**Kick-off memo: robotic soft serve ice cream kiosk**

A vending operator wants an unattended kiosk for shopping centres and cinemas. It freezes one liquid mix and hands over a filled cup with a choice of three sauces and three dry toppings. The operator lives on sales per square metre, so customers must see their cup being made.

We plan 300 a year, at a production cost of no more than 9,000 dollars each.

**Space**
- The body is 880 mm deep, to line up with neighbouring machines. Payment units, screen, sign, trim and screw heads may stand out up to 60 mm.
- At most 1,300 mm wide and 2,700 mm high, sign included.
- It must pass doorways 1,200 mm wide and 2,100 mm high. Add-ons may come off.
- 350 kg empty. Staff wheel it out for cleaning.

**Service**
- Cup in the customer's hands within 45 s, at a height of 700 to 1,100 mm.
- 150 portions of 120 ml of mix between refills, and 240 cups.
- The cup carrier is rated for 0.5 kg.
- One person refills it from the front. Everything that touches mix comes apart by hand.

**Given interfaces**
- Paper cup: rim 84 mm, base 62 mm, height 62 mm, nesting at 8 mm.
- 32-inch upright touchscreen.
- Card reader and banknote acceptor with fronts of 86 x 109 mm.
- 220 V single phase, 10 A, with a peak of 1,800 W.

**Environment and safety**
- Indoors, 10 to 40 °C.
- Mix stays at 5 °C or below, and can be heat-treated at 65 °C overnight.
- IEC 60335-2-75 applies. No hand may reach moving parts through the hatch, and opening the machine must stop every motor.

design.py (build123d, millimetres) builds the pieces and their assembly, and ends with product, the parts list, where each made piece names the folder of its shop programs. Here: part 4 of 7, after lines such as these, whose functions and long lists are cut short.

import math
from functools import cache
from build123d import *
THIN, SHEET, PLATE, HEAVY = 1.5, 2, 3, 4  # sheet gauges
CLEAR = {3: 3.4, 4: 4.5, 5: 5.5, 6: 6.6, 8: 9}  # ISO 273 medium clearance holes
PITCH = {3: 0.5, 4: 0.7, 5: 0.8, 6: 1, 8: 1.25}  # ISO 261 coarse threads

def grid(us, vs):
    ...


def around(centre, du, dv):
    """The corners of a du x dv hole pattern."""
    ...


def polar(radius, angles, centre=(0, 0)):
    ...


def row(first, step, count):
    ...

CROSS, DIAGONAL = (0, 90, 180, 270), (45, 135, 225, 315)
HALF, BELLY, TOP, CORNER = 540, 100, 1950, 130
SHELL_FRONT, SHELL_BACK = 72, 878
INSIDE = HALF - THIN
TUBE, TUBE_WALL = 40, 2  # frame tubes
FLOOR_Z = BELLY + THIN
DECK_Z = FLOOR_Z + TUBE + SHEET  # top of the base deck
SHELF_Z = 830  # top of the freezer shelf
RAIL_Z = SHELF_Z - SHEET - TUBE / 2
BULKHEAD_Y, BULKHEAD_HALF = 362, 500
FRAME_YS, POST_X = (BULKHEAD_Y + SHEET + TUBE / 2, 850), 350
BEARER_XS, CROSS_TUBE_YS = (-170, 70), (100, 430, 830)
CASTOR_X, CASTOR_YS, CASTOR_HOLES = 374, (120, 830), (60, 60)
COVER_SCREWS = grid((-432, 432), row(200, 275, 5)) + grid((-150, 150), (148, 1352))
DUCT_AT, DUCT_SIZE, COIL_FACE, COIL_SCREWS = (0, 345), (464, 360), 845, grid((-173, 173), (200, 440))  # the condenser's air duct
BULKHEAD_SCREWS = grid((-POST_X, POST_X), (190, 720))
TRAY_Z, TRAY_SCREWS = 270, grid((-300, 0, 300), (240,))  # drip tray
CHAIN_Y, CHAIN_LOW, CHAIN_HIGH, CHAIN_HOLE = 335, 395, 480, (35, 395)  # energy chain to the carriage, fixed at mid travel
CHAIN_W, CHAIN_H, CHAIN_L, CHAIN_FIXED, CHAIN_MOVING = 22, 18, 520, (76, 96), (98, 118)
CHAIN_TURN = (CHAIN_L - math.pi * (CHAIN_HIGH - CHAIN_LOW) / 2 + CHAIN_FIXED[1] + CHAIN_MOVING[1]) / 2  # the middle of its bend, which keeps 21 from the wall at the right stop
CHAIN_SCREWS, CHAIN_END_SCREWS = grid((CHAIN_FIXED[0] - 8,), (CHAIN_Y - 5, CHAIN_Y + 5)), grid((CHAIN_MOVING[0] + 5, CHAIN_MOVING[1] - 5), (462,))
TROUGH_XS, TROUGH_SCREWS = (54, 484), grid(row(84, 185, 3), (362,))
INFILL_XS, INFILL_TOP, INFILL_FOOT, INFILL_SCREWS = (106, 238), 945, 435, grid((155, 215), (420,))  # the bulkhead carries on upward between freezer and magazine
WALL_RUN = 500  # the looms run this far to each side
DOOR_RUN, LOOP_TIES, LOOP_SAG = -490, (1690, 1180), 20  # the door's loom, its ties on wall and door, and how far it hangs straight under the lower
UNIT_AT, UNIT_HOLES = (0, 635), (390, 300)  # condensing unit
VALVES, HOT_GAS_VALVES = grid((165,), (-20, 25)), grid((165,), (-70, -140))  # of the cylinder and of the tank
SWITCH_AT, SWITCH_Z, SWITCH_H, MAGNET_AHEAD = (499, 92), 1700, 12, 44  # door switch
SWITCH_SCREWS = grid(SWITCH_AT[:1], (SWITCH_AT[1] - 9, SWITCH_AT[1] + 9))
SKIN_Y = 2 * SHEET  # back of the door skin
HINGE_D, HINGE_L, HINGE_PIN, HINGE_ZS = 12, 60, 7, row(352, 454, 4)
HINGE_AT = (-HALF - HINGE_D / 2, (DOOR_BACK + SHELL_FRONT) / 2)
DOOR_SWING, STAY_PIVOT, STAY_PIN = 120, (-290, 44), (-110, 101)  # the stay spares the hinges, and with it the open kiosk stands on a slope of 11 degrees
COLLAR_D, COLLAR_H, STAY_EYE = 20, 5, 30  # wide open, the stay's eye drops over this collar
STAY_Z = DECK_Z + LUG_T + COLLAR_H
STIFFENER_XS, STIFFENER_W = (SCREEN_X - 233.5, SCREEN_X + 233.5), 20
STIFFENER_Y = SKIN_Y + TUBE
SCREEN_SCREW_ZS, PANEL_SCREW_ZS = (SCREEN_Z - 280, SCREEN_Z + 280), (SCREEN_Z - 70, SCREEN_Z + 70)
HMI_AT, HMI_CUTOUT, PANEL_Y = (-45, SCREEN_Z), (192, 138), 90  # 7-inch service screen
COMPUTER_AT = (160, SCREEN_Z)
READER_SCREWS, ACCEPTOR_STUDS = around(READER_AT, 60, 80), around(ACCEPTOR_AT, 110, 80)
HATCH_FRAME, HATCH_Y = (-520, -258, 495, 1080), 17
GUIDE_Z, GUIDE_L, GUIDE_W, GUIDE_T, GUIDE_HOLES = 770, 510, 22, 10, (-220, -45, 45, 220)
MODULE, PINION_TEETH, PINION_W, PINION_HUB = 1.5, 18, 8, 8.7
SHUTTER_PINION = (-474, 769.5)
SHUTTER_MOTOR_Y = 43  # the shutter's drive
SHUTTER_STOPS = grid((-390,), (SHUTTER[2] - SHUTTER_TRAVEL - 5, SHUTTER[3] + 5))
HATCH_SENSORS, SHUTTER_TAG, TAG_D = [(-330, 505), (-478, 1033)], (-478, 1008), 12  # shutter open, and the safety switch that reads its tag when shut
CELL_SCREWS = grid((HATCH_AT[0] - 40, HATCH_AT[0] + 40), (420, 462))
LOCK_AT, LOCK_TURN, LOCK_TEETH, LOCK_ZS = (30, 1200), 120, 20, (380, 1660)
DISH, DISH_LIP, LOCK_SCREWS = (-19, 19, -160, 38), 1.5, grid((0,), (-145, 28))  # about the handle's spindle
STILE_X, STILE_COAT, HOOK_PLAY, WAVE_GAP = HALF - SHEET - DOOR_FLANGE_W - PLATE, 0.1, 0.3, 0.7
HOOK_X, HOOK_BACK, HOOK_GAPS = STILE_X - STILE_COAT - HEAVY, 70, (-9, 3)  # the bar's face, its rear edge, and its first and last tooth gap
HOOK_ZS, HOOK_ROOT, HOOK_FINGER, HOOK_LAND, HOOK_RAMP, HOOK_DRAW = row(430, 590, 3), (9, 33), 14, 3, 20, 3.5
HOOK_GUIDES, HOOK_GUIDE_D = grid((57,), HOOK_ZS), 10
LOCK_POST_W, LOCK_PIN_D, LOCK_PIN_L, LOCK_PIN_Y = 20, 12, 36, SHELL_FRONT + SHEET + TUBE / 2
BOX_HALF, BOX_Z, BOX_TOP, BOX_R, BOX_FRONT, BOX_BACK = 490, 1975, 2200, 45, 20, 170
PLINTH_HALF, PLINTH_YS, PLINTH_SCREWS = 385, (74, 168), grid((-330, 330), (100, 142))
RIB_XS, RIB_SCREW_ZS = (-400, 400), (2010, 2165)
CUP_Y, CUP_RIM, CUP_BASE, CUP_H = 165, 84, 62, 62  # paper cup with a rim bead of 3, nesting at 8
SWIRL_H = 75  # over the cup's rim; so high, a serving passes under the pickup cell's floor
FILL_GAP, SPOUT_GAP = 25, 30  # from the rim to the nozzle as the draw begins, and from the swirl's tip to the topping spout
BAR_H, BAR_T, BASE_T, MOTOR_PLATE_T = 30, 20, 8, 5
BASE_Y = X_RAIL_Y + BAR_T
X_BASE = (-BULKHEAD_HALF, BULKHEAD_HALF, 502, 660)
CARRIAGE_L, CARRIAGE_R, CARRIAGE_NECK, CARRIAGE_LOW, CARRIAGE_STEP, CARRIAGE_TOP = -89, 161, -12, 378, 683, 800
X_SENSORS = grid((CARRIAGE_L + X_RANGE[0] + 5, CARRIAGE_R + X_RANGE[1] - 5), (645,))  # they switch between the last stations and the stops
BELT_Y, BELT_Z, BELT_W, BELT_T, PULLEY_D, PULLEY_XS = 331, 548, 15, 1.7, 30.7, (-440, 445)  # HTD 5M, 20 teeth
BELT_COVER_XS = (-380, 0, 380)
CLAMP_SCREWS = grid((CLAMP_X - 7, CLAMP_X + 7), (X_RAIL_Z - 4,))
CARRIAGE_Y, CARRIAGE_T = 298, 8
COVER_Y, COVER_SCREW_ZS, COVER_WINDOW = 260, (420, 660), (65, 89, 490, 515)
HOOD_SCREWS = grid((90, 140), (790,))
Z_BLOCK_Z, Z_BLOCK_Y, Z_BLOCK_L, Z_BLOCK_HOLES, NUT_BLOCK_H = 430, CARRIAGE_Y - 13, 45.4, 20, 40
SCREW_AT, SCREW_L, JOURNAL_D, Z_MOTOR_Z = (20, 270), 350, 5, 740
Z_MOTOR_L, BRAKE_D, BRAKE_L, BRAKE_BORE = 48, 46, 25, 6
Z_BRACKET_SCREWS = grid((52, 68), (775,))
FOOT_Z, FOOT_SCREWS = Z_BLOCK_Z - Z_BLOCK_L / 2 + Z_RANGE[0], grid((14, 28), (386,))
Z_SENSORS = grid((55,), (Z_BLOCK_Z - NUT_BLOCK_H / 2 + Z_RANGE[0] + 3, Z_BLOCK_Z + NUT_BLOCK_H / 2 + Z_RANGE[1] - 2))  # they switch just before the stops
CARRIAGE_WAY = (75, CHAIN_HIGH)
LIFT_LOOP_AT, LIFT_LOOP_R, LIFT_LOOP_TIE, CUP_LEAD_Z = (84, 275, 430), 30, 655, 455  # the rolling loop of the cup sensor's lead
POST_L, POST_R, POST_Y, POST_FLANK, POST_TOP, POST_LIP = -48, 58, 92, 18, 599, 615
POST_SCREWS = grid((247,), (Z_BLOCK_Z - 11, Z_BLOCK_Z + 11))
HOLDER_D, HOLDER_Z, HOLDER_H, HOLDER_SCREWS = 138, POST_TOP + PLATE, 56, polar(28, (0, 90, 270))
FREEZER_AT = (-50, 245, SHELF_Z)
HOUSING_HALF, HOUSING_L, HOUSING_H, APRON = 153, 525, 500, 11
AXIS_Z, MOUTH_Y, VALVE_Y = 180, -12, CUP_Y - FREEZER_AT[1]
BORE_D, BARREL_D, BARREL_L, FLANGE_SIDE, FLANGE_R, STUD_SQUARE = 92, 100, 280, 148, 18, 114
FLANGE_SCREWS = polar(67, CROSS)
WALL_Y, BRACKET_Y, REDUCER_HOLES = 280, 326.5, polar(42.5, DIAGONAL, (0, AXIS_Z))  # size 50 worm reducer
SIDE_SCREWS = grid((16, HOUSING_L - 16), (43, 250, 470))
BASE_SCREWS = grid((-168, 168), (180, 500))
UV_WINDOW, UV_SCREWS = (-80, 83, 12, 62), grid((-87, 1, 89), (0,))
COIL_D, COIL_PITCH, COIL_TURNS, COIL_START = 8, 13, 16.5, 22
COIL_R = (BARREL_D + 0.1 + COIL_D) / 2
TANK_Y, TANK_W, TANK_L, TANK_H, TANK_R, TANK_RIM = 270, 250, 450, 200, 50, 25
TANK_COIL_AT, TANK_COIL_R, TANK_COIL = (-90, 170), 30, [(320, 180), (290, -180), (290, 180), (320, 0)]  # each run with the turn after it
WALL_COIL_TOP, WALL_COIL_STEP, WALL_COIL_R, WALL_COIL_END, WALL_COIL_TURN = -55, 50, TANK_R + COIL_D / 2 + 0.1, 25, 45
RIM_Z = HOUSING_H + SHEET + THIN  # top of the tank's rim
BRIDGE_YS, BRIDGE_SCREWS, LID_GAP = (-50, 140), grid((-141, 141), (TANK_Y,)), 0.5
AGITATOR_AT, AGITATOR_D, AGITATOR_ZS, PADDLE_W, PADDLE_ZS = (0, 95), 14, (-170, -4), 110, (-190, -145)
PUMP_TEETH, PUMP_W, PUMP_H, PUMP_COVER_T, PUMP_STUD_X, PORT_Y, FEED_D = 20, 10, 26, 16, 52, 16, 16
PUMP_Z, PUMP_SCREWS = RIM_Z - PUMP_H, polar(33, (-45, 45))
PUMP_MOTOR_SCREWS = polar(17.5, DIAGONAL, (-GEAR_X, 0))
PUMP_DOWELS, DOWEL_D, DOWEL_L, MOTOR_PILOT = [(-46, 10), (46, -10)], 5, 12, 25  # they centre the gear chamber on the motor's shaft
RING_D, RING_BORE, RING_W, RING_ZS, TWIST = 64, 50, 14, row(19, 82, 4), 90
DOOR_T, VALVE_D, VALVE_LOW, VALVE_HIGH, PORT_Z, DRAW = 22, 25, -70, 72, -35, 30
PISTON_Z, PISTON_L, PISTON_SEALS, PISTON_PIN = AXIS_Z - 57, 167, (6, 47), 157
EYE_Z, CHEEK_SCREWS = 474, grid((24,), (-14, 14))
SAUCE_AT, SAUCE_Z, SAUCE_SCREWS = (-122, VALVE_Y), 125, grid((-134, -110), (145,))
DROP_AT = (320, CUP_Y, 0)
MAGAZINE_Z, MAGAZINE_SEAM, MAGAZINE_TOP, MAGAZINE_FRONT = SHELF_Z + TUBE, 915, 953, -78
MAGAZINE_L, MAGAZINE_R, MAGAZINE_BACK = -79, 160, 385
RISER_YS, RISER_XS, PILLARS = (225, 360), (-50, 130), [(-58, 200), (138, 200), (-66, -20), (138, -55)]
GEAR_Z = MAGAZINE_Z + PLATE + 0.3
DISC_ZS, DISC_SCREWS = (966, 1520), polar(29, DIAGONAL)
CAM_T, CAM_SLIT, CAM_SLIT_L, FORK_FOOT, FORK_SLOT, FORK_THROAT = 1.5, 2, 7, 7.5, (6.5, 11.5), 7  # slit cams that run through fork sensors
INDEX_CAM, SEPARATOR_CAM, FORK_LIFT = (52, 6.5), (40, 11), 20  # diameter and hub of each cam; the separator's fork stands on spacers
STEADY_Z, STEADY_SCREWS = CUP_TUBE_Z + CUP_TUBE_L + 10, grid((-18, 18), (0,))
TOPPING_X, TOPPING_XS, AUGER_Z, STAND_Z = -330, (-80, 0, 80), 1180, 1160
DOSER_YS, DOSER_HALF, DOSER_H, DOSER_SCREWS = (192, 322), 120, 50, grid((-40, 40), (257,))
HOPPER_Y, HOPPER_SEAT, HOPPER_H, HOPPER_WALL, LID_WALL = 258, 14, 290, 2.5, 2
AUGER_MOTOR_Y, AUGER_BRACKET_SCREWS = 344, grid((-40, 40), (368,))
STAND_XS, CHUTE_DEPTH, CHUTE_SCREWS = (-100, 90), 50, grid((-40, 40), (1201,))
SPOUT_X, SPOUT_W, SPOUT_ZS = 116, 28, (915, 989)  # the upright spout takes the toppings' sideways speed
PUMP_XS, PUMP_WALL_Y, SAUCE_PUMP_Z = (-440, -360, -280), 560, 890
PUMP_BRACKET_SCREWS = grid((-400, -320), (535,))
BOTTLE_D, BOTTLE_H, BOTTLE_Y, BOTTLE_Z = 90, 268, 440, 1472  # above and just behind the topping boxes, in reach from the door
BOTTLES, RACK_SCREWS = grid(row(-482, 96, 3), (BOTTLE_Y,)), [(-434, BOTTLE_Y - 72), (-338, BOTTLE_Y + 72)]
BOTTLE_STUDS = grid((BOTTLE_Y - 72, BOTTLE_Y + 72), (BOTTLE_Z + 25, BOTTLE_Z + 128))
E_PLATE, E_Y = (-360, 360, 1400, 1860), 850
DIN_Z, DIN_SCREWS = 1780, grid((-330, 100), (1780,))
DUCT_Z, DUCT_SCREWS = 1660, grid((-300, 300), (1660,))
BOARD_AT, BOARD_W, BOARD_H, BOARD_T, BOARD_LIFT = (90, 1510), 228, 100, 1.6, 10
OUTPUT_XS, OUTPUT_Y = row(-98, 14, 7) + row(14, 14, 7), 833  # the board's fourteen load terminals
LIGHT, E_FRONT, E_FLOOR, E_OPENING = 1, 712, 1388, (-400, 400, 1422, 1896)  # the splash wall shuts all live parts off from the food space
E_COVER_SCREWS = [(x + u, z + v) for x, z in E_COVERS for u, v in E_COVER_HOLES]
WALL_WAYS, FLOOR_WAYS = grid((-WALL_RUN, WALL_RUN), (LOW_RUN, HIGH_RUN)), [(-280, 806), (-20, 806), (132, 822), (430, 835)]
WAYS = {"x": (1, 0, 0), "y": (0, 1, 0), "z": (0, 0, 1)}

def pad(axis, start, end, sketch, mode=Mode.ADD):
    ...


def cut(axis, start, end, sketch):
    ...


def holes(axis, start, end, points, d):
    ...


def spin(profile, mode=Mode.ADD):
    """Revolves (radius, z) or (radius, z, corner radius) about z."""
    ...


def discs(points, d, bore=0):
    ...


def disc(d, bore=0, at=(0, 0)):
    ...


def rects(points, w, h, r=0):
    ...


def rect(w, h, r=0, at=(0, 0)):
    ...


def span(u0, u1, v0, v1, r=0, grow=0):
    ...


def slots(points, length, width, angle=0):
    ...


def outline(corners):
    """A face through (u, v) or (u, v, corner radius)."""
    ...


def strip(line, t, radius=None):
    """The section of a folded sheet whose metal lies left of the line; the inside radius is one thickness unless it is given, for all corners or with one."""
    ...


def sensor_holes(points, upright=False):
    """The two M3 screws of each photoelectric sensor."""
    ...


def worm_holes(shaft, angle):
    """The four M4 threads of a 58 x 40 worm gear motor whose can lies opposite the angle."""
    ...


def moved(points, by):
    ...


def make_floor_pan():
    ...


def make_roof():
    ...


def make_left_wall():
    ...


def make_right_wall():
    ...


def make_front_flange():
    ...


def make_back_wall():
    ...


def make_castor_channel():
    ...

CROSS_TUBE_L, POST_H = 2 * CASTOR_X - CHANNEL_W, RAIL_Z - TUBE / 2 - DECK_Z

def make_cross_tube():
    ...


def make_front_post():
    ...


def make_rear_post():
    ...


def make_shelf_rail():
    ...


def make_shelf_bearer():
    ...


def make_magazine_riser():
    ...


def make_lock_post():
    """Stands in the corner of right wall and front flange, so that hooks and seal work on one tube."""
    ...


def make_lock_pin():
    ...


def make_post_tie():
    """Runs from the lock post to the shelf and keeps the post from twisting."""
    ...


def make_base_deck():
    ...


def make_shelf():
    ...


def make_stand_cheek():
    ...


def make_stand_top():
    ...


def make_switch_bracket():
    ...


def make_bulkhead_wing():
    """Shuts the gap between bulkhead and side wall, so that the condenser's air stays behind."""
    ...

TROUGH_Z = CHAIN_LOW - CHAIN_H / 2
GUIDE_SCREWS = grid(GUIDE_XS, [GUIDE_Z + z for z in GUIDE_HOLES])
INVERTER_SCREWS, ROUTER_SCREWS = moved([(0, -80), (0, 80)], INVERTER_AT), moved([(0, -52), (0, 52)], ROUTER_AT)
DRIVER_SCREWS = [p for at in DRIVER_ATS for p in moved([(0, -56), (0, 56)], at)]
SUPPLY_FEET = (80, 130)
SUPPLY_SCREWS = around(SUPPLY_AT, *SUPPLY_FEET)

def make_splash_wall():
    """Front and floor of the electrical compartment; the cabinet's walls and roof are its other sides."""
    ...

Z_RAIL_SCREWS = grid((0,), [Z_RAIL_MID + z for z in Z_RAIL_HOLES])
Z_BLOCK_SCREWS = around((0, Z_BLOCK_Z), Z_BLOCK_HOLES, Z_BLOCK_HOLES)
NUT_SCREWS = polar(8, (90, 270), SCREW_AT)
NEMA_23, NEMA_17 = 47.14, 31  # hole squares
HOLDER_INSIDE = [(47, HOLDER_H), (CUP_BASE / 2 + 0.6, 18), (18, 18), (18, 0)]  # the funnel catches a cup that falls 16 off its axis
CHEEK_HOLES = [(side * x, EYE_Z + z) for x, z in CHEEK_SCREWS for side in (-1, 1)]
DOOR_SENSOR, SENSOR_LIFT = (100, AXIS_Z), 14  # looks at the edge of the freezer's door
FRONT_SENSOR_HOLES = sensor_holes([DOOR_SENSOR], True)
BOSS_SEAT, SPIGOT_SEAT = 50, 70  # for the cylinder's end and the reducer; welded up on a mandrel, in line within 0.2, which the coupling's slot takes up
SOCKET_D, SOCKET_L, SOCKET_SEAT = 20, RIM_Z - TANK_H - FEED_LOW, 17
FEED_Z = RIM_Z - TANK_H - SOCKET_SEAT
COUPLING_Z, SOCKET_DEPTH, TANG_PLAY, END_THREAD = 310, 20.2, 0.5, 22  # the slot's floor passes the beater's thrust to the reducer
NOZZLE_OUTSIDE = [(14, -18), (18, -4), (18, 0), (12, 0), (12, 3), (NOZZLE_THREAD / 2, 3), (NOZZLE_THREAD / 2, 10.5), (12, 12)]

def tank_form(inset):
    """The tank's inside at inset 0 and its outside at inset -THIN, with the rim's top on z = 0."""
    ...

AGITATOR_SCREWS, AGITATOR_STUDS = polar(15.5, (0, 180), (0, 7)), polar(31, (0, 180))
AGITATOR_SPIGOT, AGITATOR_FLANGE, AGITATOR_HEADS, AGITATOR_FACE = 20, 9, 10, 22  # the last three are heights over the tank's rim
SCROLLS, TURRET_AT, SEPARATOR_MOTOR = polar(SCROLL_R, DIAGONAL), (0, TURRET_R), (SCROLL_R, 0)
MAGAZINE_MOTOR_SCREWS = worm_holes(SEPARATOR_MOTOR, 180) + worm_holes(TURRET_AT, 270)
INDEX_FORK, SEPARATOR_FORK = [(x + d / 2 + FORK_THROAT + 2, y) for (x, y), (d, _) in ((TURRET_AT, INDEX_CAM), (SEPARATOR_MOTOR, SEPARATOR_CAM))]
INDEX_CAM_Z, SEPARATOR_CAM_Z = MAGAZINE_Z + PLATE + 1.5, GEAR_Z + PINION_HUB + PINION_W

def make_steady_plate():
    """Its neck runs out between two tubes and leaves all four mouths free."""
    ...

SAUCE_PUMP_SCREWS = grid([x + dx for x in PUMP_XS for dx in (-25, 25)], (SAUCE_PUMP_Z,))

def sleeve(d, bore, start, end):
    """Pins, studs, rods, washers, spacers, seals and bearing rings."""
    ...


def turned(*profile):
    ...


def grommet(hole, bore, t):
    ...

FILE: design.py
@cache
def rail_block(length, width, low, top, rail_w, rail_h, square, d, deep):
    with BuildPart() as block:
        section = span(-width / 2, width / 2, low, top) - span(-rail_w / 2 - 0.03, rail_w / 2 + 0.03, 0, rail_h + 0.5)
        pad("x", -length / 2, length / 2, section + rects(grid((-rail_w / 2, rail_w / 2), (0.62 * rail_h,)), rail_w / 6 - 0.06, rail_h / 4 - 0.06))
        holes("z", top - deep, top, around((0, 0), square, square), d)
    return block.part


def stepper(side, length, square, pilot, shaft, through):
    with BuildPart() as motor:
        pad("z", -length, 0, rect(side, side) & rect(side * 1.28, side * 1.28).rotate(Axis.Z, 45))
        pad("z", 0, 1.6, disc(pilot))
        holes("z", 6 - length, 1.6, [(0, 0)], shaft + 0.06)
        if through:
            holes("z", -5, 0, around((0, 0), square, square), 5.1)
            holes("z", -length, -5, around((0, 0), square, square), 9.6)
        else:
            holes("z", -4.5, 0, around((0, 0), square, square), 3)
    return motor.part


def z_motor():
    with BuildPart() as motor:
        add(stepper(42.3, Z_MOTOR_L, NEMA_17, 22, 8, False))
        holes("z", -Z_MOTOR_L, 0, [(0, 0)], BRAKE_BORE + 0.06)
    return motor.part


def z_brake():
    """Springs shut it and its coil opens it; its disc and hub aren't drawn"""
    with BuildPart() as brake:
        pad("z", -Z_MOTOR_L - BRAKE_L, -Z_MOTOR_L, disc(BRAKE_D, BRAKE_BORE + 0.06))
    return brake.part


@cache
def d_shaft(d, inside, out, flat, flat_l):
    with BuildPart() as shaft:
        pad("z", -inside, out, disc(d))
        cut("z", out - flat_l, out, span(flat - d / 2, d, -d, d))
    return shaft.part


def pulley(bore, hub):
    """HTD 5M, 20 teeth, about the middle of its face."""
    with BuildPart() as wheel:
        pad("z", -8.5, 8.5, disc(PULLEY_D) - discs(polar(PULLEY_D / 2 - 0.6, row(9, 18, 20)), 3.1))
        pad("z", 8.5, 10, disc(36))
        pad("z", -10, -8.5, disc(36))
        if hub:
            pad("z", -18, -10, disc(23))
            holes("x", 0, 12, [(0, -14)], 4)
        holes("z", -18, 10, [(0, 0)], bore)
    return wheel.part


def timing_belt():
    """Its teeth lie in the pulleys' grooves and aren't drawn"""
    reach, middle = PULLEY_XS[1] - PULLEY_XS[0] + PULLEY_D, [(sum(PULLEY_XS) / 2, BELT_Z)]
    with BuildPart() as belt:
        pad("y", BELT_Y - BELT_W / 2, BELT_Y + BELT_W / 2, slots(middle, reach + 2 * BELT_T, PULLEY_D + 2 * BELT_T) - slots(middle, reach, PULLEY_D))
    return belt.part


def lead_screw():
    """Its two-start trapezoidal thread is drawn plain"""
    shoulder, tail = Z_MOTOR_Z - FOOT_Z + 1, -Z_MOTOR_L - BRAKE_L + 3
    return turned((0, tail), (BRAKE_BORE / 2, tail), (BRAKE_BORE / 2, -41), (4, -41), (4, shoulder), (JOURNAL_D / 2, shoulder), (JOURNAL_D / 2, SCREW_L), (0, SCREW_L))


def lead_nut():
    with BuildPart() as part:
        spin([(4, -11.5), (5.1, -11.5), (5.1, 0), (11, 0), (11, 3.5), (4, 3.5)])
        holes("z", 0, 3.5, polar(8, CROSS), 3.5)
    return part.part


@cache
def worm_motor():
    with BuildPart() as motor:
        pad("z", -33, 0, span(-40, 18, -20, 20, 3))
        pad("x", -92, -40, disc(31.5, at=(0, -16.5)))
        pad("z", 0, 1, disc(13))
        holes("z", -28, 1, [(0, 0)], 8.06)
        holes("z", -6, 0, worm_holes((0, 0), 0), 4)
    return motor.part


@cache
def spur_motor():
    with BuildPart() as motor:
        pad("z", -24, 0, disc(37, at=(0, -7)))
        pad("z", -57, -24, disc(34.5, at=(0, -7)))
        pad("z", 0, 6, disc(12))
        holes("z", -15, 6, [(0, 0)], 6.06)
        holes("z", -5, 0, polar(15.5, (0, 180), (0, -7)), 3)
    return motor.part


def pump_motor():
    with BuildPart() as motor:
        spin([(4.03, 2), (MOTOR_PILOT / 2 - 0.01, 2), (MOTOR_PILOT / 2 - 0.01, 0), (21, 0), (21, -40), (22.5, -40), (22.5, -108, 3), (0, -108), (0, -21.05), (15, -21.05), (15, -14.95), (4.03, -14.95)])
        holes("z", -8, 0, polar(17.5, DIAGONAL), 4)
    return motor.part


def pump_motor_shaft():
    with BuildPart() as shaft:
        pad("z", -21, PUMP_H + 2.5, disc(8))
        pad("z", -21, -15, disc(28))  # the planet carrier
        cut("x", 2.8, 4, slots([(0, PUMP_H - 2)], 8, 2, 90))
    return shaft.part


REDUCER_Y, WORM_Z = BRACKET_Y + HEAVY, AXIS_Z - 50


def beater_reducer():
    with BuildPart() as case:
        pad("y", REDUCER_Y, REDUCER_Y + 87, outline([(-60, WORM_Z - 34, 20), (60, WORM_Z - 34, 5), (60, AXIS_Z + 60, 12), (-60, AXIS_Z + 60, 12)]))
        pad("y", REDUCER_Y - 2.5, REDUCER_Y, disc(SPIGOT_SEAT - 0.04, at=(0, AXIS_Z)))
        holes("y", REDUCER_Y - 2.5, REDUCER_Y + 87, [(0, AXIS_Z)], 40.1)
        holes("y", REDUCER_Y + 30, REDUCER_Y + 57, [(0, AXIS_Z)], 82)
        holes("y", REDUCER_Y, REDUCER_Y + 14, REDUCER_HOLES, 8)
        pad("x", 60, 72, disc(80, at=(REDUCER_Y + 43.5, WORM_Z)))
        pad("x", 72, 80, disc(120, at=(REDUCER_Y + 43.5, WORM_Z)))
    return case.part


def beater_motor():
    centre = (REDUCER_Y + 43.5, WORM_Z)
    with BuildPart() as motor:
        pad("x", 80, 100, disc(120, at=centre))
        pad("x", 100, 250, disc(156, at=centre) - discs(polar(78, row(0, 15, 24), centre), 14))
        pad("x", 250, 317, disc(156, at=centre))
        pad("z", WORM_Z + 60, WORM_Z + 124, rect(98, 98, 8, (160, centre[0])))
    return motor.part


def reducer_output():
    with BuildPart() as shaft:
        pad("z", 30, 122, disc(40, 25) - span(0, 15.8, -4, 4))
        wheel = REDUCER_Y + 43.5 - MOUTH_Y - COUPLING_Z
        pad("z", wheel - 13.45, wheel + 13.45, disc(80, 38))  # the worm wheel
    return shaft.part


def draw_actuator():
    with BuildPart() as case:
        pad("z", 325, 420, disc(30, at=(0, VALVE_Y)))
        pad("z", 352, 420, disc(34, at=(0, VALVE_Y + 38)))
        pad("z", 420, 448, span(-20, 20, VALVE_Y - 18, VALVE_Y + 58, 14))
        pad("x", -8, 8, outline([(VALVE_Y - 10, 448), (VALVE_Y + 10, 448), (VALVE_Y + 10, EYE_Z + 10, 9), (VALVE_Y - 10, EYE_Z + 10, 9)]))
        holes("x", -8, 8, [(VALVE_Y, EYE_Z)], 6.1)
        holes("z", 325, 380 + DRAW, [(0, VALVE_Y)], 14.1)
    return case.part


def actuator_rod():
    with BuildPart() as rod:
        pad("z", PISTON_L - 20, 380 - PISTON_Z, disc(14))
        holes("x", -7, 7, [(0, PISTON_PIN)], 6.1)
    return rod.part


def uv_lamp():
    with BuildPart() as lamp:
        pad("y", SHEET, 30, span(-95, 97, -8, 70, 3))
        pad("y", 0.5, SHEET, span(*UV_WINDOW, 1, -0.3))
        holes("y", SHEET, 12, UV_SCREWS, 4)
    return lamp.part


COIL_ENDS = [(-COIL_R, COIL_START + COIL_D / 2), (COIL_R, COIL_START + COIL_D / 2 + COIL_PITCH * COIL_TURNS)]


def cylinder_jacket():
    with BuildPart() as jacket:
        pad("z", COIL_START - 4, 252, disc(169, BARREL_D))
        cut("z", COIL_START - 0.2, COIL_ENDS[1][1] + COIL_D / 2 + 0.2, disc(2 * COIL_R + COIL_D + 0.2))  # the foam also fills the room between the turns
        holes("y", 0, 90, COIL_ENDS, 11)  # where the pipes come out
    return jacket.part


def tank_jacket():
    """The foam also fills the room between the coils' runs and round their pipes"""
    low, (x, y), room = -TANK_H - 22, TANK_COIL_AT, COIL_D + 0.3
    with BuildPart() as jacket:
        pad("z", low, -20, rect(TANK_W + 44, TANK_L + 34, TANK_R + 20))
        add(tank_form(-THIN), mode=Mode.SUBTRACT)
        cut("z", -TANK_H - THIN - COIL_D - 0.2, -TANK_H, rect(200, 400, 10))
        for z in row(WALL_COIL_TOP, -WALL_COIL_STEP, 3):
            cut("z", z - room / 2, z + room / 2, rect(TANK_W + 2 * room, TANK_L + 2 * room, TANK_R + room))
        cut("z", low, WALL_COIL_TOP + 10, span(-58, 58, TANK_L / 2 - 1, TANK_L))
        cut("z", low, -TANK_H, slots(grid((x, -x), (y + 26,)), 44, 14, 90) + disc(SOCKET_D, at=(0, -PORT_Y)))
    return jacket.part


def condenser():
    with BuildPart() as unit:
        pad("z", 0, 2, rect(420, 430, 5))
        pad("y", 120, 210, span(-180, 180, 2, 330))
        cut("y", 206, 210, rects(grid(row(-160, 20, 17), (166,)), 10, 300))
        pad("y", 60, 120, span(-180, 180, 2, 330) - disc(262, at=(0, 175)))
        for d in row(100, 21, 9):  # fan guard
            pad("y", 57, 60, disc(d, d - 5, (0, 175)))
        pad("y", 55, 60, rects([(0, 175)], 280, 4) + rects([(0, 175)], 4, 280) - disc(60, at=(0, 175)))
        pad("y", 0, 55, disc(84, at=(0, 175)))
        pad("y", 20, 50, span(-20, 20, 2, 140))
        holes("y", 20, 55, [(0, 175)], 8.1)
        holes("z", 0, 2, around((0, 0), *UNIT_HOLES), CLEAR[5])
        pad("z", 2, 140, disc(30, at=VALVES[0]))  # drier
        pad("y", VALVES[0][1], VALVES[1][1], disc(10, at=(VALVES[0][0], 126)))  # branch to the second valve
        pad("z", 118, 140, disc(18, at=VALVES[1]))
        pad("z", 2, 140, discs(HOT_GAS_VALVES, 18))  # branches of the discharge line
        holes("y", 200, 210, moved(COIL_SCREWS, (0, -DECK_Z)), 4)
    return unit.part


def condenser_fan():
    with BuildPart() as fan:
        pad("z", 21, 75, disc(8))
        pad("z", 75, 100, disc(60))
        for angle in row(0, 72, 5):
            add(Pos(0, 0, 88) * Rot(0, 0, angle) * Rot(20, 0, 0) * extrude(span(20, 122, -25, 25, 15), 1.5, mode=Mode.PRIVATE))
    return fan.part


def compressor():
    with BuildPart() as pot:
        pad("z", 12, 222, rect(235, 180, 85))
        fillet(pot.edges().group_by(Axis.Z)[-1], 60)
        pad("z", 0, 12, discs(grid((-70, 70), (-40, 40)), 30))
        pad("x", -150, -100, span(-35, 35, 70, 150, 6))  # inverter box
    return pot.part


@cache
def solenoid_valve():
    with BuildPart() as valve:
        pad("z", 0, 50, disc(18))
        pad("x", -50, 0, disc(34, at=(0, 27)) & span(-17, 17, 10, 44))
    return valve.part


@cache
def expansion_valve():
    with BuildPart() as valve:
        pad("z", 0, 45, disc(18))
        pad("x", 0, 16, disc(14, at=(0, 24)))
        pad("x", 16, 26, disc(40, at=(0, 24)))  # diaphragm
    return valve.part


@cache
def sauce_pump():
    with BuildPart() as pump:
        pad("z", -70, 0, disc(37))
        pad("z", 0, 3, slots([(0, 0)], 62, 24) + disc(42))
        spin([(0, 3), (20, 3), (20, 26), (17, 26), (17, 5), (0, 5)])
        pad("y", 14, 32, discs(grid((-9, 9), (15,)), 6) , Mode.ADD)
        holes("z", 5, 26, [(0, 0)], 34)
        holes("z", -12, 5, [(0, 0)], 6.06)
        holes("z", 0, 3, grid((-25, 25), (0,)), CLEAR[4])
    return pump.part


@cache
def sauce_rotor():
    with BuildPart() as rotor:
        pad("z", -11, 24, disc(6))
        pad("z", 6, 22, discs(polar(9.5, (0, 120, 240)), 11) + disc(12))
    return rotor.part


def din_rail():
    with BuildPart() as rail:
        pad("x", -345, 115, strip([(-17.5, 6.5), (-13.5, 6.5), (-13.5, 0), (13.5, 0), (13.5, 6.5), (17.5, 6.5)], 1, 0.5))
        holes("z", 0, 1, moved(DIN_SCREWS, (0, -DIN_Z)), CLEAR[4])
    return rail.part


def din_module(width, height, depth):
    with BuildPart() as module:
        pad("z", 2, 0.62 * depth, rect(width, height, 1))
        pad("z", 0.62 * depth, depth, rect(width, 45, 1))
        cut("x", -width, width, outline([(-17.5, 2), (17.5, 2), (16.9, 5.5), (16.9, 6.4), (17.5, 6.4), (17.5, 7.5), (-17.5, 7.5), (-17.5, 6.4), (-16.9, 6.4), (-16.9, 5.5)]))
        cut("x", -width, width, rects(grid((-19.5, 19.5), (12,)), 1, 20) + rects(grid((-17, 17), (14.75,)), 1, 14.5))  # spring catches
    return module.part


def wire_duct():
    with BuildPart() as duct:
        pad("x", -330, 330, span(-20, 20, 0, 40) - span(-18, 18, 2, 40))
        cut("y", -20, 20, rects(grid(row(-300, 40, 16), (25,)), 16, 40))
        holes("z", 0, 2, moved(DUCT_SCREWS, (0, -DUCT_Z)), CLEAR[4])
    return duct.part


@cache
def flanged_unit(width, height, depth, pitch):
    """A driver or router with a fixing tab above and below."""
    with BuildPart() as unit:
        pad("z", 0, 3, rect(width, pitch + 12, 2))
        pad("z", 3, depth, rect(width, height, 2))
        cut("z", depth - 3, depth, rects(grid((0,), row(-0.3 * height, 0.1 * height, 4)), 0.7 * width, 0.04 * height))
        holes("z", 0, 3, grid((0,), (-pitch / 2, pitch / 2)), CLEAR[4])
    return unit.part


def power_supply():
    with BuildPart() as supply:
        pad("z", 0, 30, rect(215, 115))
        cut("z", 14, 30, span(-108, -90, -56, 56))
        holes("z", 28, 30, [(40, 0)], 60)
        pad("z", 0, 2, rects(grid((-SUPPLY_FEET[0] / 2, SUPPLY_FEET[0] / 2), (0,)), 16, SUPPLY_FEET[1] + 14, 2))  # fixing brackets
        holes("z", 0, 2, around((0, 0), *SUPPLY_FEET), CLEAR[4])
    return supply.part


def main_switch():
    with BuildPart() as switch:
        pad("z", -45, 0, rect(48, 60, 3))
        pad("z", 0, 12, disc(22))
    return switch.part


def main_switch_handle():
    with BuildPart() as handle:
        pad("z", 0, 14, rect(64, 64, 5))
        pad("z", 14, 32, slots([(0, 0)], 50, 12, 90))
        holes("z", 0, 12.5, [(0, 0)], 22)
    return handle.part


def panel_control(*head):
    """A 22 mm operator with its contacts behind the panel."""
    return turned((0, -34), (11, -34), (11, 0), (14.5, 0), (14.5, 6), *head)


# Placing

FACING = {"+z": Rot(0, 0, 0), "-z": Rot(180, 0, 0), "-y": Rot(90, 0, 0), "+y": Rot(-90, 0, 0), "+x": Rot(0, 90, 0), "-x": Rot(0, -90, 0)}


def seats(way, level, points, frame=Location()):
    """Places on a face, with their z looking that way."""
    spot = {"x": lambda u, v: (level, u, v), "y": lambda u, v: (u, level, v), "z": lambda u, v: (u, v, level)}[way[1]]
    return [frame * Pos(*spot(*p)) * FACING[way] for p in points]


def seat(way, level, point, frame=Location()):
    return seats(way, level, [point], frame)[0]


def turn(angle):
    return Rot(0, 0, angle)


FREEZER = Pos(*FREEZER_AT)
MOUTH = FREEZER * Pos(0, MOUTH_Y, AXIS_Z)
BARREL = MOUTH * FACING["+y"]
PUMP = FREEZER * Pos(0, TANK_Y, PUMP_Z)
PISTON = FREEZER * Pos(0, VALVE_Y, PISTON_Z)
MAGAZINE = Pos(*DROP_AT)
TURRET = MAGAZINE * Pos(*TURRET_AT)
TOPPINGS = Pos(TOPPING_X, 0, 0)
UNIT = Pos(*UNIT_AT, DECK_Z)
LOCK, DOOR_MIDDLE = Pos(HALF, *LOCK_AT), Pos(0, 0, (TOP + BELLY) / 2)
CASTORS = [Pos(x, y, BELLY) for x, y in grid((-CASTOR_X, CASTOR_X), CASTOR_YS)]
SWITCH, MAGNET = Pos(0, 0, SWITCH_Z), Pos(THIN - SHEET, -MAGNET_AHEAD, SWITCH_Z)
LUGS = [Pos(*STAY_PIVOT, STAY_Z), Pos(*STAY_PIN, STAY_Z - COLLAR_H) * turn(180)]
STAY_PINS = [Pos(*at, STAY_Z) for at in (STAY_PIVOT, STAY_PIN)]
TRAY = Pos(-10, 215, TRAY_Z)
TANK = FREEZER * Pos(0, TANK_Y, RIM_Z)
STEADY = TURRET * Pos(0, 0, STEADY_Z)
HINGES = [Pos(*HINGE_AT, z) for z in HINGE_ZS]
STATIONS = [BARREL * Pos(0, 0, z) * turn(k * (TWIST + 180)) for k, z in enumerate(RING_ZS)]
COUPLING = STATIONS[-1] * Pos(0, 0, COUPLING_Z - RING_ZS[-1])
SHUTTER_DRIVE = seat("-y", SHUTTER_MOTOR_Y, SHUTTER_PINION)
PINIONS = [MAGAZINE * Pos(*at, GEAR_Z) * turn(a) for at, a in zip(SCROLLS + [SEPARATOR_MOTOR], (*DIAGONAL, 180 / PINION_TEETH))]
CAMS = [TURRET * Pos(0, 0, INDEX_CAM_Z), PINIONS[-1] * Pos(0, 0, SEPARATOR_CAM_Z - GEAR_Z)]
FORKS = [seat("+z", MAGAZINE_Z + PLATE + lift, at, MAGAZINE) * turn(90) for lift, at in ((0, INDEX_FORK), (FORK_LIFT, SEPARATOR_FORK))]
AUGERS = [at * turn(-90) for at in seats("+y", DOSER_YS[0] + 2, grid(TOPPING_XS, (AUGER_Z,)), TOPPINGS)]
AUGER_MOTORS = seats("-y", AUGER_MOTOR_Y, grid(TOPPING_XS, (AUGER_Z,)), TOPPINGS)
SAUCE_PUMPS = seats("-y", PUMP_WALL_Y, grid(PUMP_XS, (SAUCE_PUMP_Z,)))
X_DRIVE = seat("-y", BASE_Y, (PULLEY_XS[0], BELT_Z))
Z_DRIVE = seat("-z", Z_MOTOR_Z, SCREW_AT)
NUT_Z = Z_BLOCK_Z + NUT_BLOCK_H / 2
AGITATOR = TANK * Pos(*AGITATOR_AT)
FEED = FREEZER * Pos(0, TANK_Y - PORT_Y, FEED_Z)
HOPPERS = seats("+z", STAND_Z + DOSER_H - HOPPER_SEAT, grid(TOPPING_XS, (HOPPER_Y,)), TOPPINGS)
CUP_TOP = HOLDER_Z + HOLDER_INSIDE[1][1] + CUP_H  # the rim of a cup that stands on the holder's seat
NOZZLE_Z = SHELF_Z + AXIS_Z + VALVE_LOW + NOZZLE_OUTSIDE[0][1]  # the star nozzle's outlet
FILL_ZS = (NOZZLE_Z - FILL_GAP - CUP_TOP, NOZZLE_Z - SWIRL_H - CUP_TOP)  # the lift's places as the draw begins and ends
DOSE_Z = SPOUT_ZS[0] - SPOUT_GAP - SWIRL_H - CUP_TOP  # the lift's place under sauces and toppings, where the spout hangs lowest
SERVE_Z = 150  # the lift's place at the hatch, with the holder's widest band in the cell's floor
BOARD = seat("-y", E_Y - BOARD_LIFT, BOARD_AT)

# The commonest fasteners, each in the lots in which it is fitted
FASTENERS = {
    "Clinch nut M3": {
        "trough nuts": seats("-z", TROUGH_Z - THIN, CHAIN_SCREWS),
        "hatch sensor nuts": seats("-y", HATCH_Y - SHEET, sensor_holes(HATCH_SENSORS)),
        "door sensor nuts": seats("+y", SHEET, FRONT_SENSOR_HOLES, FREEZER),
    },

    "Clinch nut M4": {
        "splash wall nuts": seats("+y", E_FRONT + LIGHT, E_COVER_SCREWS),
        "stand nuts": seats("-z", STAND_Z - PLATE, AUGER_BRACKET_SCREWS, TOPPINGS),
        "switch nuts": seats("-z", -SHEET, SWITCH_SCREWS, SWITCH),
        "small shelf nuts": seats("-z", SHELF_Z - SHEET, PUMP_BRACKET_SCREWS + INFILL_SCREWS),
        "bulkhead nuts": seats("+y", BULKHEAD_Y + SHEET, TRAY_SCREWS + TROUGH_SCREWS),
        "guide nuts": seats("-y", HATCH_Y - SHEET, GUIDE_SCREWS + SHUTTER_STOPS),
        "magnet nuts": seats("-z", -SHEET, SWITCH_SCREWS, MAGNET),
        "rib nuts": seats("-y", BOX_BACK - THIN - SHEET, grid(RIB_XS, RIB_SCREW_ZS)),
        "left side nuts": seats("+x", THIN + SHEET - HOUSING_HALF, SIDE_SCREWS, FREEZER),
        "right side nuts": seats("-x", HOUSING_HALF - THIN - SHEET, SIDE_SCREWS, FREEZER),
        "sauce bracket nuts": seats("+y", SHEET, SAUCE_SCREWS, FREEZER),
        "disc nuts": seats("+z", DISC_ZS[0] + SHEET, DISC_SCREWS, TURRET),
        "sauce pump nuts": seats("+y", PUMP_WALL_Y + SHEET, SAUCE_PUMP_SCREWS),
        "bottle shelf nuts": seats("-z", BOTTLE_Z - SHEET, RACK_SCREWS),
        "unit nuts": seats("+y", E_Y + SHEET, DIN_SCREWS + DUCT_SCREWS + INVERTER_SCREWS + DRIVER_SCREWS + ROUTER_SCREWS + SUPPLY_SCREWS),
    },
    "Clinch nut M5": {
        "doser nuts": seats("-z", STAND_Z - PLATE, DOSER_SCREWS, TOPPINGS),
        "steady nuts": seats("-z", -HEAVY, STEADY_SCREWS, STEADY),
        "deck nuts": seats("-z", DECK_Z - SHEET, around(UNIT_AT, *UNIT_HOLES)),
        "cover nuts": seats("-y", SHELL_BACK - SHEET, COVER_SCREWS),
        "shelf nuts": seats("-z", SHELF_Z - SHEET, moved(BASE_SCREWS, FREEZER_AT) + CELL_SCREWS),
        "front nuts": seats("+y", SHEET, moved(FLANGE_SCREWS, (0, AXIS_Z)) + CHEEK_HOLES, FREEZER),
        "top nuts": seats("-z", HOUSING_H, BRIDGE_SCREWS, FREEZER),
    },
    "Button screw M4x6": {
        "tray shelf screws": seats("-y", BULKHEAD_Y - SHEET, TRAY_SCREWS),
        "trough screws": seats("-y", BULKHEAD_Y - THIN, TROUGH_SCREWS),
        "service screen screws": seats("-y", PANEL_Y - THIN, around(HMI_AT, 150, 150)),
        "computer screws": seats("+y", PANEL_Y, around(COMPUTER_AT, 75, 75)),
        "shutter motor screws": seats("-y", SHUTTER_MOTOR_Y - SHEET, worm_holes(SHUTTER_PINION, 90)),
        "box screws": seats("+y", BOX_BACK, grid(RIB_XS, RIB_SCREW_ZS)),
        "left side screws": seats("-x", -HOUSING_HALF, SIDE_SCREWS, FREEZER),
        "right side screws": seats("+x", HOUSING_HALF, SIDE_SCREWS, FREEZER),
        "sauce bracket screws": seats("-y", -SHEET, SAUCE_SCREWS, FREEZER),
        "pump bracket screws": seats("+z", SHELF_Z + SHEET, PUMP_BRACKET_SCREWS),
        "infill screws": seats("+z", SHELF_Z + THIN, INFILL_SCREWS),
        "rack foot screws": seats("+z", BOTTLE_Z + THIN, RACK_SCREWS),
        "rail screws": seats("-y", E_Y - 1, DIN_SCREWS) + seats("-y", E_Y - 2, DUCT_SCREWS),
        "electrical cover screws": seats("-y", E_FRONT - LIGHT, E_COVER_SCREWS),
    },
    "Button screw M4x8": {
        "belt cover screws": seats("-z", X_BASE[2] - THIN, grid(BELT_COVER_XS, (BASE_Y + BASE_T / 2,))),
        "left post screws": seats("-x", POST_L, POST_SCREWS),
        "right post screws": seats("+x", POST_R, POST_SCREWS),
        "right cover screws": seats("+x", CARRIAGE_R + THIN, grid((CARRIAGE_Y + CARRIAGE_T / 2,), COVER_SCREW_ZS)),
        "left cover screws": seats("-x", CARRIAGE_L - THIN, grid((CARRIAGE_Y + CARRIAGE_T / 2,), COVER_SCREW_ZS)),
        "hood screws": seats("+y", CARRIAGE_Y + CARRIAGE_T + THIN, HOOD_SCREWS),
        "pump motor screws": seats("-z", PUMP_H, PUMP_MOTOR_SCREWS, PUMP),
        "air duct screws": seats("+y", COIL_FACE + LIGHT, COIL_SCREWS),
        "magazine motor screws": seats("+z", MAGAZINE_Z + PLATE, MAGAZINE_MOTOR_SCREWS, MAGAZINE),
        "auger bracket screws": seats("+z", STAND_Z + SHEET, AUGER_BRACKET_SCREWS, TOPPINGS),
        "sauce pump screws": seats("-y", PUMP_WALL_Y - 3, SAUCE_PUMP_SCREWS),
        "supply screws": seats("-y", E_Y - 2, SUPPLY_SCREWS),
        "unit tab screws": seats("-y", E_Y - 3, INVERTER_SCREWS + DRIVER_SCREWS + ROUTER_SCREWS),
    },
    "Button screw M4x10": {
        "reader screws": seats("+y", SKIN_Y, READER_SCREWS),
        "moving end screws": seats("+y", CARRIAGE_Y + CARRIAGE_T + 3, CHAIN_END_SCREWS),
        "lift bracket screws": seats("-y", CARRIAGE_Y - PLATE, Z_BRACKET_SCREWS),
        "chute screws": seats("-y", DOSER_YS[0] - THIN, CHUTE_SCREWS, TOPPINGS),
    },
    "Button screw M4x16": {
        "guide screws": seats("+y", HATCH_Y + GUIDE_T, GUIDE_SCREWS[:1] + GUIDE_SCREWS[3:]),
        "shutter bracket screws": seats("+y", HATCH_Y + GUIDE_T + SHEET, GUIDE_SCREWS[1:3]),
        "clamp screws": seats("-y", CARRIAGE_Y, CLAMP_SCREWS),
        "foot screws": seats("+y", CARRIAGE_Y + CARRIAGE_T, FOOT_SCREWS),
    },
    "Button screw M5x12": {
        "bulkhead screws": seats("-y", BULKHEAD_Y, BULKHEAD_SCREWS),
        "screen screws": seats("+y", STIFFENER_Y + 2, grid(STIFFENER_XS, SCREEN_SCREW_ZS)),
        "service bracket screws": seats("+y", STIFFENER_Y + THIN, grid(STIFFENER_XS, PANEL_SCREW_ZS)),
        "lock screws": seats("-x", STILE_X, moved(LOCK_SCREWS, LOCK_AT)),
    },
    "Cap screw M3x10": {
        "z rail screws": seats("-y", CARRIAGE_Y - 3.5, Z_RAIL_SCREWS),
        "lead nut screws": seats("+z", NUT_Z + 3.5, NUT_SCREWS),
        "index fork screws": seats("+z", FORK_FOOT, sensor_holes([(0, 0)]), FORKS[0]),
    },
    "Cap screw M3x16": {
        "hatch sensor screws": seats("+y", HATCH_Y + 11, sensor_holes(HATCH_SENSORS)),
        "x sensor screws": seats("-y", BASE_Y - 11, sensor_holes(X_SENSORS)),
        "z sensor screws": seats("-y", CARRIAGE_Y - 11, sensor_holes(Z_SENSORS, True)),
        "z block screws": seats("-y", Z_BLOCK_Y - 13, Z_BLOCK_SCREWS),
        "agitator motor screws": seats("-z", AGITATOR_HEADS, AGITATOR_SCREWS, AGITATOR),
    },
    "Cap screw M3x30": {
        "door sensor screws": seats("-y", -SENSOR_LIFT - 11, FRONT_SENSOR_HOLES, FREEZER),
        "separator fork screws": seats("+z", FORK_FOOT, sensor_holes([(0, 0)]), FORKS[1]),
    },
    "Cap screw M5x8": {
        "freezer screws": seats("+z", PLATE, BASE_SCREWS, FREEZER),
        "unit screws": seats("+z", 2, around((0, 0), *UNIT_HOLES), UNIT),
        "cell screws": seats("+z", SHELF_Z + SHEET, CELL_SCREWS),
    },
    "Cap screw M6x10": {
        "plinth screws": seats("-z", TOP - THIN, PLINTH_SCREWS),
        "bar screws": seats("-x", HOOK_X - WAVE_GAP - 1.6, HOOK_GUIDES),
    },
}


def places(kind):
    return [at for spots in FASTENERS[kind].values() for at in spots]


def radial(place, radius, z=0):
    """A place on the x axis of another, looking outward."""
    return place * Pos(radius, 0, z) * FACING["+x"]


def spot(place, *point):
    return [round(v, 3) for v in (place * Pos(*point)).position]


# Entries of the product

def each(name, count):
    return [f"{name}-{i + 1}" for i in range(count)]


def lot(name):
    """The copies of a common fastener that one of its lots holds."""
    kind = next(kind for kind, lots in FASTENERS.items() if name in lots)
    uses = [use for use, spots in FASTENERS[kind].items() for _ in spots]
    return [f"{kind}-{i + 1}" for i, use in enumerate(uses) if use == name]


def made(folder, material, finish, **more):
    return {"folder": folder, "material": material, "finish": finish, **more}


def bought(name, material, finish, grams, **more):
    return {"bought": name, "material": material, "finish": finish, "grams": grams, **more}


def threads(d, axis, start, end, points, male=False, pitch=None):
    ends = [[list(at.position) for at in seats("+" + axis, level, points)] for level in (start, end)]
    return [{"male": male, "d": d, "pitch": pitch or PITCH[d], "from": a, "to": b} for a, b in zip(*ends)]


def joined(how, firsts, seconds):
    return [[a, b, how] for a in firsts for b in seconds]


def paired(how, firsts, seconds):
    return [[a, b, how] for a, b in zip(firsts, seconds)]


def toward(way, length=1):
    return [(1 if way[0] == "+" else -1) * length * v for v in WAYS[way[1]]]


def put(way, travel, *copies):
    return {"put": list(copies), "from": toward(way), "travel": travel}


def bring(copies, *moves):
    """Pieces that go in by several straight moves, given from their place outward."""
    return {"put": copies, "path": [toward(way, length) for way, length in moves]}


def hinge(name, on, at, way, **more):
    return {"name": name, "type": "hinge", "on": on, "moves": name, "at": at, "axis": toward(way), **more}


def slide(name, on, at, way, travel, **more):
    return {"name": name, "type": "slide", "on": on, "moves": name, "at": at, "axis": toward(way), "range": list(travel), **more}


def drive(joint, case, output, rated, peak, speed, **more):
    return {"joint": joint, "by": [case, output], "rated": rated, "peak": peak, "speed": speed, **more}


def cable(d, finish, *route):
    """A route is a body's name followed by its points; corners are bent to 3.5 diameters."""
    body, points = "frame", []
    for item in route:
        if isinstance(item, str):
            body = item
        else:
            points.append((body, Vector(*item)))
    ways = [(b[1] - a[1]).normalized() if a[0] == b[0] else None for a, b in zip(points, points[1:])]
    through = [(*points[0], ways[0])]
    for (body, corner), coming, going in zip(points[1:], ways, ways[1:]):
        coming, going = coming or going, going or coming  # a free span carries on the way that it leaves
        reach = 3.5 * d * math.tan(math.radians(coming.get_angle(going)) / 2)
        through += [(body, corner - coming * reach, coming), (body, corner + going * reach, going)] if reach > 0.5 else [(body, corner, going)]
    through.append((*points[-1], ways[-1]))
    return {"d": d, "finish": finish, "through": [[b, [round(v, 2) for v in p], [round(v, 3) for v in way]] for b, p, way in through]}


DC01, S235, DX51D, SS304, SS303 = "steel DC01", "mild steel S235", "galvanised steel DX51D", "stainless steel 304", "stainless steel 303"
SS420 = "stainless steel 420"  # hardened, for the fasteners that clinch into 304 sheet
AL5052, AL6061, BRASS, POM = "aluminium 5052-H32", "aluminium 6061-T6", "brass C360", "acetal (POM)"
PINK, WHITE, GREY, BRUSHED, GALVANISED = "#da5290 paint", "white paint", "light grey paint", "brushed steel", "zinc steel"
CASTOR = "heavy swivel castor, 75 x 32 nylon, plate 80 x 80, 250 kg, with total-lock brake"
HINGE = "weld-on lift-off flag hinge 12 x 60, pin 7"
RIVET_NUT = "rivet nut M5 x 11.5, flush head"
SWING_HANDLE = "flush swing handle 46 x 206 with key cylinder, for rod control, pinion module 1.5 with 20 teeth"
SENSOR = "reflective photoelectric sensor 24 V, 26 x 14 x 11"
SIDE_SENSOR = "reflective photoelectric sensor 24 V, 26 x 14 x 11, side view"
FORK_SENSOR = "slotted photoelectric sensor 24 V, slot 5, beam 0.8 wide, L-shaped with two M3 holes"
RAIL_15 = "profile rail 15, 915 long, with two standard carriages, 11.4 kN"
RAIL_12 = "profile rail and carriage miniature 12, long, 300 long, 3.72 kN"
STEPPER_23 = "NEMA stepper motor 23, 56 x 76, D shaft 8, 1.9 N m, 24 V 2.8 A"
STEPPER_17 = "lead screw stepper motor 17 x 48, Tr8 x 4, 350 long, end journal 5, 24 V 2 A, with spring-applied brake 0.5 N m, 24 V 7 W"
WORM_6 = "worm gear motor 5840, 24 V 0.6 A, 6 rpm, 3.5 N m, D shaft 8 x 30"
WORM_60 = "worm gear motor 5840, 24 V 0.6 A, 60 rpm, 1 N m, D shaft 8"
WORM_60_LONG = WORM_60 + " x 30"
SPUR_60 = "spur gear motor 37GB, 24 V 0.4 A, 60 rpm, 0.5 N m, D shaft 6"
SPUR_60_FOOD = SPUR_60 + " x 40 in stainless steel, food-grade grease"
PLANETARY = "planetary gear motor 42 mm, 24 V 45 W, 270 rpm, 1.2 N m, keyed shaft 8"
GEAR_MOTOR = "IEC 80 induction motor 230 V 0.75 kW 1400 rpm with worm reducer size 50, 7.5 to 1"
ACTUATOR = "electric linear actuator 24 V, 400 N, 25 mm/s, stroke 30, with end switches"
PERISTALTIC = "peristaltic pump with gear motor 24 V 6 W, 100 rpm, 0.3 N m"
CHAIN = "energy chain 18 x 14 inside, R 42, 26 links of 20, 520 long between its end brackets"
CURTAIN = "safety light curtain 24 V, emitter and receiver 12 x 10 x 300, beams 8 apart"
MAIN_SWITCH = "rotary main switch, two poles, 250 V 32 A, lockable handle, 22 mm fixing"
COOLER = "inverter condensing unit R404A, 230 V 750 W, 5.4 m2 condenser with fan motor, drier and pressure cut-out, speed set by RS-485"
MAINS, SIGNAL, POWER, EARTH, COPPER, HOSE = "black rubber", "grey plastic", "#26262a plastic", "#9bbf30 plastic", "copper", "#e8e2d2 plastic"


def stainless(name):
    return {"bought": name, "material": SS304, "finish": "steel"}


def in_duct(d, finish, start, end, y, z):
    """A link between two units on the electrical plate, each given as (x, z) of its terminal."""
    return cable(d, finish, (start[0], y, start[1]), (start[0], y, DUCT_Z + z), (end[0], y, DUCT_Z + z), (end[0], y, end[1]))


def output(k):
    return BOARD_AT[0] + OUTPUT_XS[k], OUTPUT_Y, BOARD_AT[1] - BOARD_H / 2


def along_wall(start, side, level, lane, y, low):
    """From a terminal along the back wall, forward through the splash wall in one of sixteen lanes, and down a side wall."""
    x, z = side * WALL_RUN + 7.5 * (lane % 4 - 1.5), level + 7.5 * (lane // 4 - 1.5)
    return [start, (*start[:2], z), (x, start[1], z), (x, y, z), (x, y, low)]


def through_floor(terminal, dx, dy, low):
    """From the PLC down through the compartment's floor."""
    x, y = FLOOR_WAYS[1][0] + dx, FLOOR_WAYS[1][1] + dy
    return [(terminal, 813, 1735), (terminal, 813, 1480), (x, y, 1420), (x, y, low)]


def to_bridge(terminal, dx, x, y, z):
    """Plugs in on the tank's bridge from above."""
    return [*through_floor(terminal, dx, -12, 1368), (x, 690, 1368), (x, 660, 1420), (x, y, 1420), (x, y, z)]


def rolling_loop(y, dx, dy):
    hole, way, lane = CHAIN_HOLE[0] + dx, CARRIAGE_WAY[0] - dx, CHAIN_Y + dy
    return [(hole, y, CHAIN_LOW), (hole, lane, CHAIN_LOW), (CHAIN_TURN, lane, CHAIN_LOW), "x", (CHAIN_MOVING[1] + 15, lane, CHAIN_HIGH), (way, lane, CHAIN_HIGH)]


def hinge_loop(y, door_y, top, xs=(-WALL_RUN, DOOR_RUN), ties=LOOP_TIES):
    """Hangs slack in a sleeve from a tie on the wall, and rises to one on the door; it lets the door open to its stay."""
    (x, door_x), (high, low) = xs, ties
    bottom = low - LOOP_SAG - (y - door_y) / 2
    return [(x, y, high + 30), (x, y, high), "door", (x, y, low), (x, y, bottom), (door_x, door_y, bottom), (door_x, door_y, low), (door_x, door_y, top)]


def lift_loop():
    """Hangs from a tie on the carriage and rolls behind the right cover as the lift moves."""
    x, y, z = LIFT_LOOP_AT
    bend = polar(LIFT_LOOP_R / math.cos(math.radians(22.5)), row(-22.5, -45, 4), (x, z))
    return [(x + LIFT_LOOP_R, y, Z_SENSORS[1][1]), (x + LIFT_LOOP_R, y, LIFT_LOOP_TIE), "z", (x + LIFT_LOOP_R, y, z), *[(u, y, v) for u, v in bend], (x - LIFT_LOOP_R, y, CUP_LEAD_Z)]


if __name__ == "__main__":
    assembly = Compound(children=[
        Location() * make_floor_pan(),  # Floor pan-1
        Location() * make_roof(),  # Roof-1
        Pos(-HALF, 0, 0) * make_left_wall(),  # Left wall-1
        Pos(INSIDE, 0, 0) * make_right_wall(),  # Right wall-1
        Pos(0, SHELL_FRONT, 0) * make_front_flange(),  # Front flange-1
        Pos(0, SHELL_BACK - SHEET, 0) * make_back_wall(),  # Back wall-1
        *[Pos(0, BULKHEAD_Y + 1.5 * SHEET, 0) * turn(a) * make_bulkhead_wing() for a in (0, 180)],  # Bulkhead wing
        Location() * make_splash_wall(),  # Splash wall-1
        *[at * grommet(50, 44, LIGHT) for at in seats("+y", E_FRONT, WALL_WAYS) + seats("+z", E_FLOOR, FLOOR_WAYS)],  # Splash wall grommet
        *[at * sleeve(5, 0, 0, 12) for at in seats("+x", -HALF, BOTTLE_STUDS)],  # Wall stud
        *[at * make_castor_channel() for at in seats("+z", FLOOR_Z, grid((-CASTOR_X, CASTOR_X), (0,)))],  # Castor channel
        *[at * make_cross_tube() for at in seats("+x", -CROSS_TUBE_L / 2, grid(CROSS_TUBE_YS, (FLOOR_Z + TUBE / 2,)))],  # Cross tube
        Pos(0, 0, DECK_Z) * make_base_deck(),  # Base deck-1
        *[at * make_front_post() for at in seats("+z", DECK_Z, grid((-POST_X, POST_X), FRAME_YS[:1]))],  # Front post
        *[at * make_rear_post() for at in seats("+z", DECK_Z, grid((-POST_X, POST_X), FRAME_YS[1:]))],  # Rear post
        *[at * make_shelf_rail() for at in seats("+x", -INSIDE, grid(FRAME_YS, (RAIL_Z,)))],  # Shelf rail
        *[at * make_shelf_bearer() for at in seats("+y", FRAME_YS[0] + TUBE / 2, grid(BEARER_XS, (RAIL_Z,)))],  # Shelf bearer
        Pos(0, 0, SHELF_Z) * make_shelf(),  # Shelf-1
        *[at * turn(90) * make_magazine_riser() for at in seats("+x", MAGAZINE_L, grid(RISER_YS, (SHELF_Z + TUBE / 2,)), MAGAZINE)],  # Magazine riser
        *[at * make_stand_cheek() for at in seats("+z", 0, grid(STAND_XS, (0,)), TOPPINGS)],  # Stand cheek
        TOPPINGS * Pos(0, 0, STAND_Z) * make_stand_top(),  # Stand top-1
        SWITCH * make_switch_bracket(),  # Switch bracket-1
        STEADY * make_steady_plate(),  # Steady plate-1
        Pos(INSIDE - LOCK_POST_W / 2, LOCK_PIN_Y, LOCK_ZS[0]) * make_lock_post(),  # Lock post-1
        *[at * make_lock_pin() for at in seats("-x", INSIDE, grid((LOCK_PIN_Y,), HOOK_ZS))],  # Lock pin
        Pos(0, 0, SHELF_Z) * make_post_tie(),  # Post tie-1
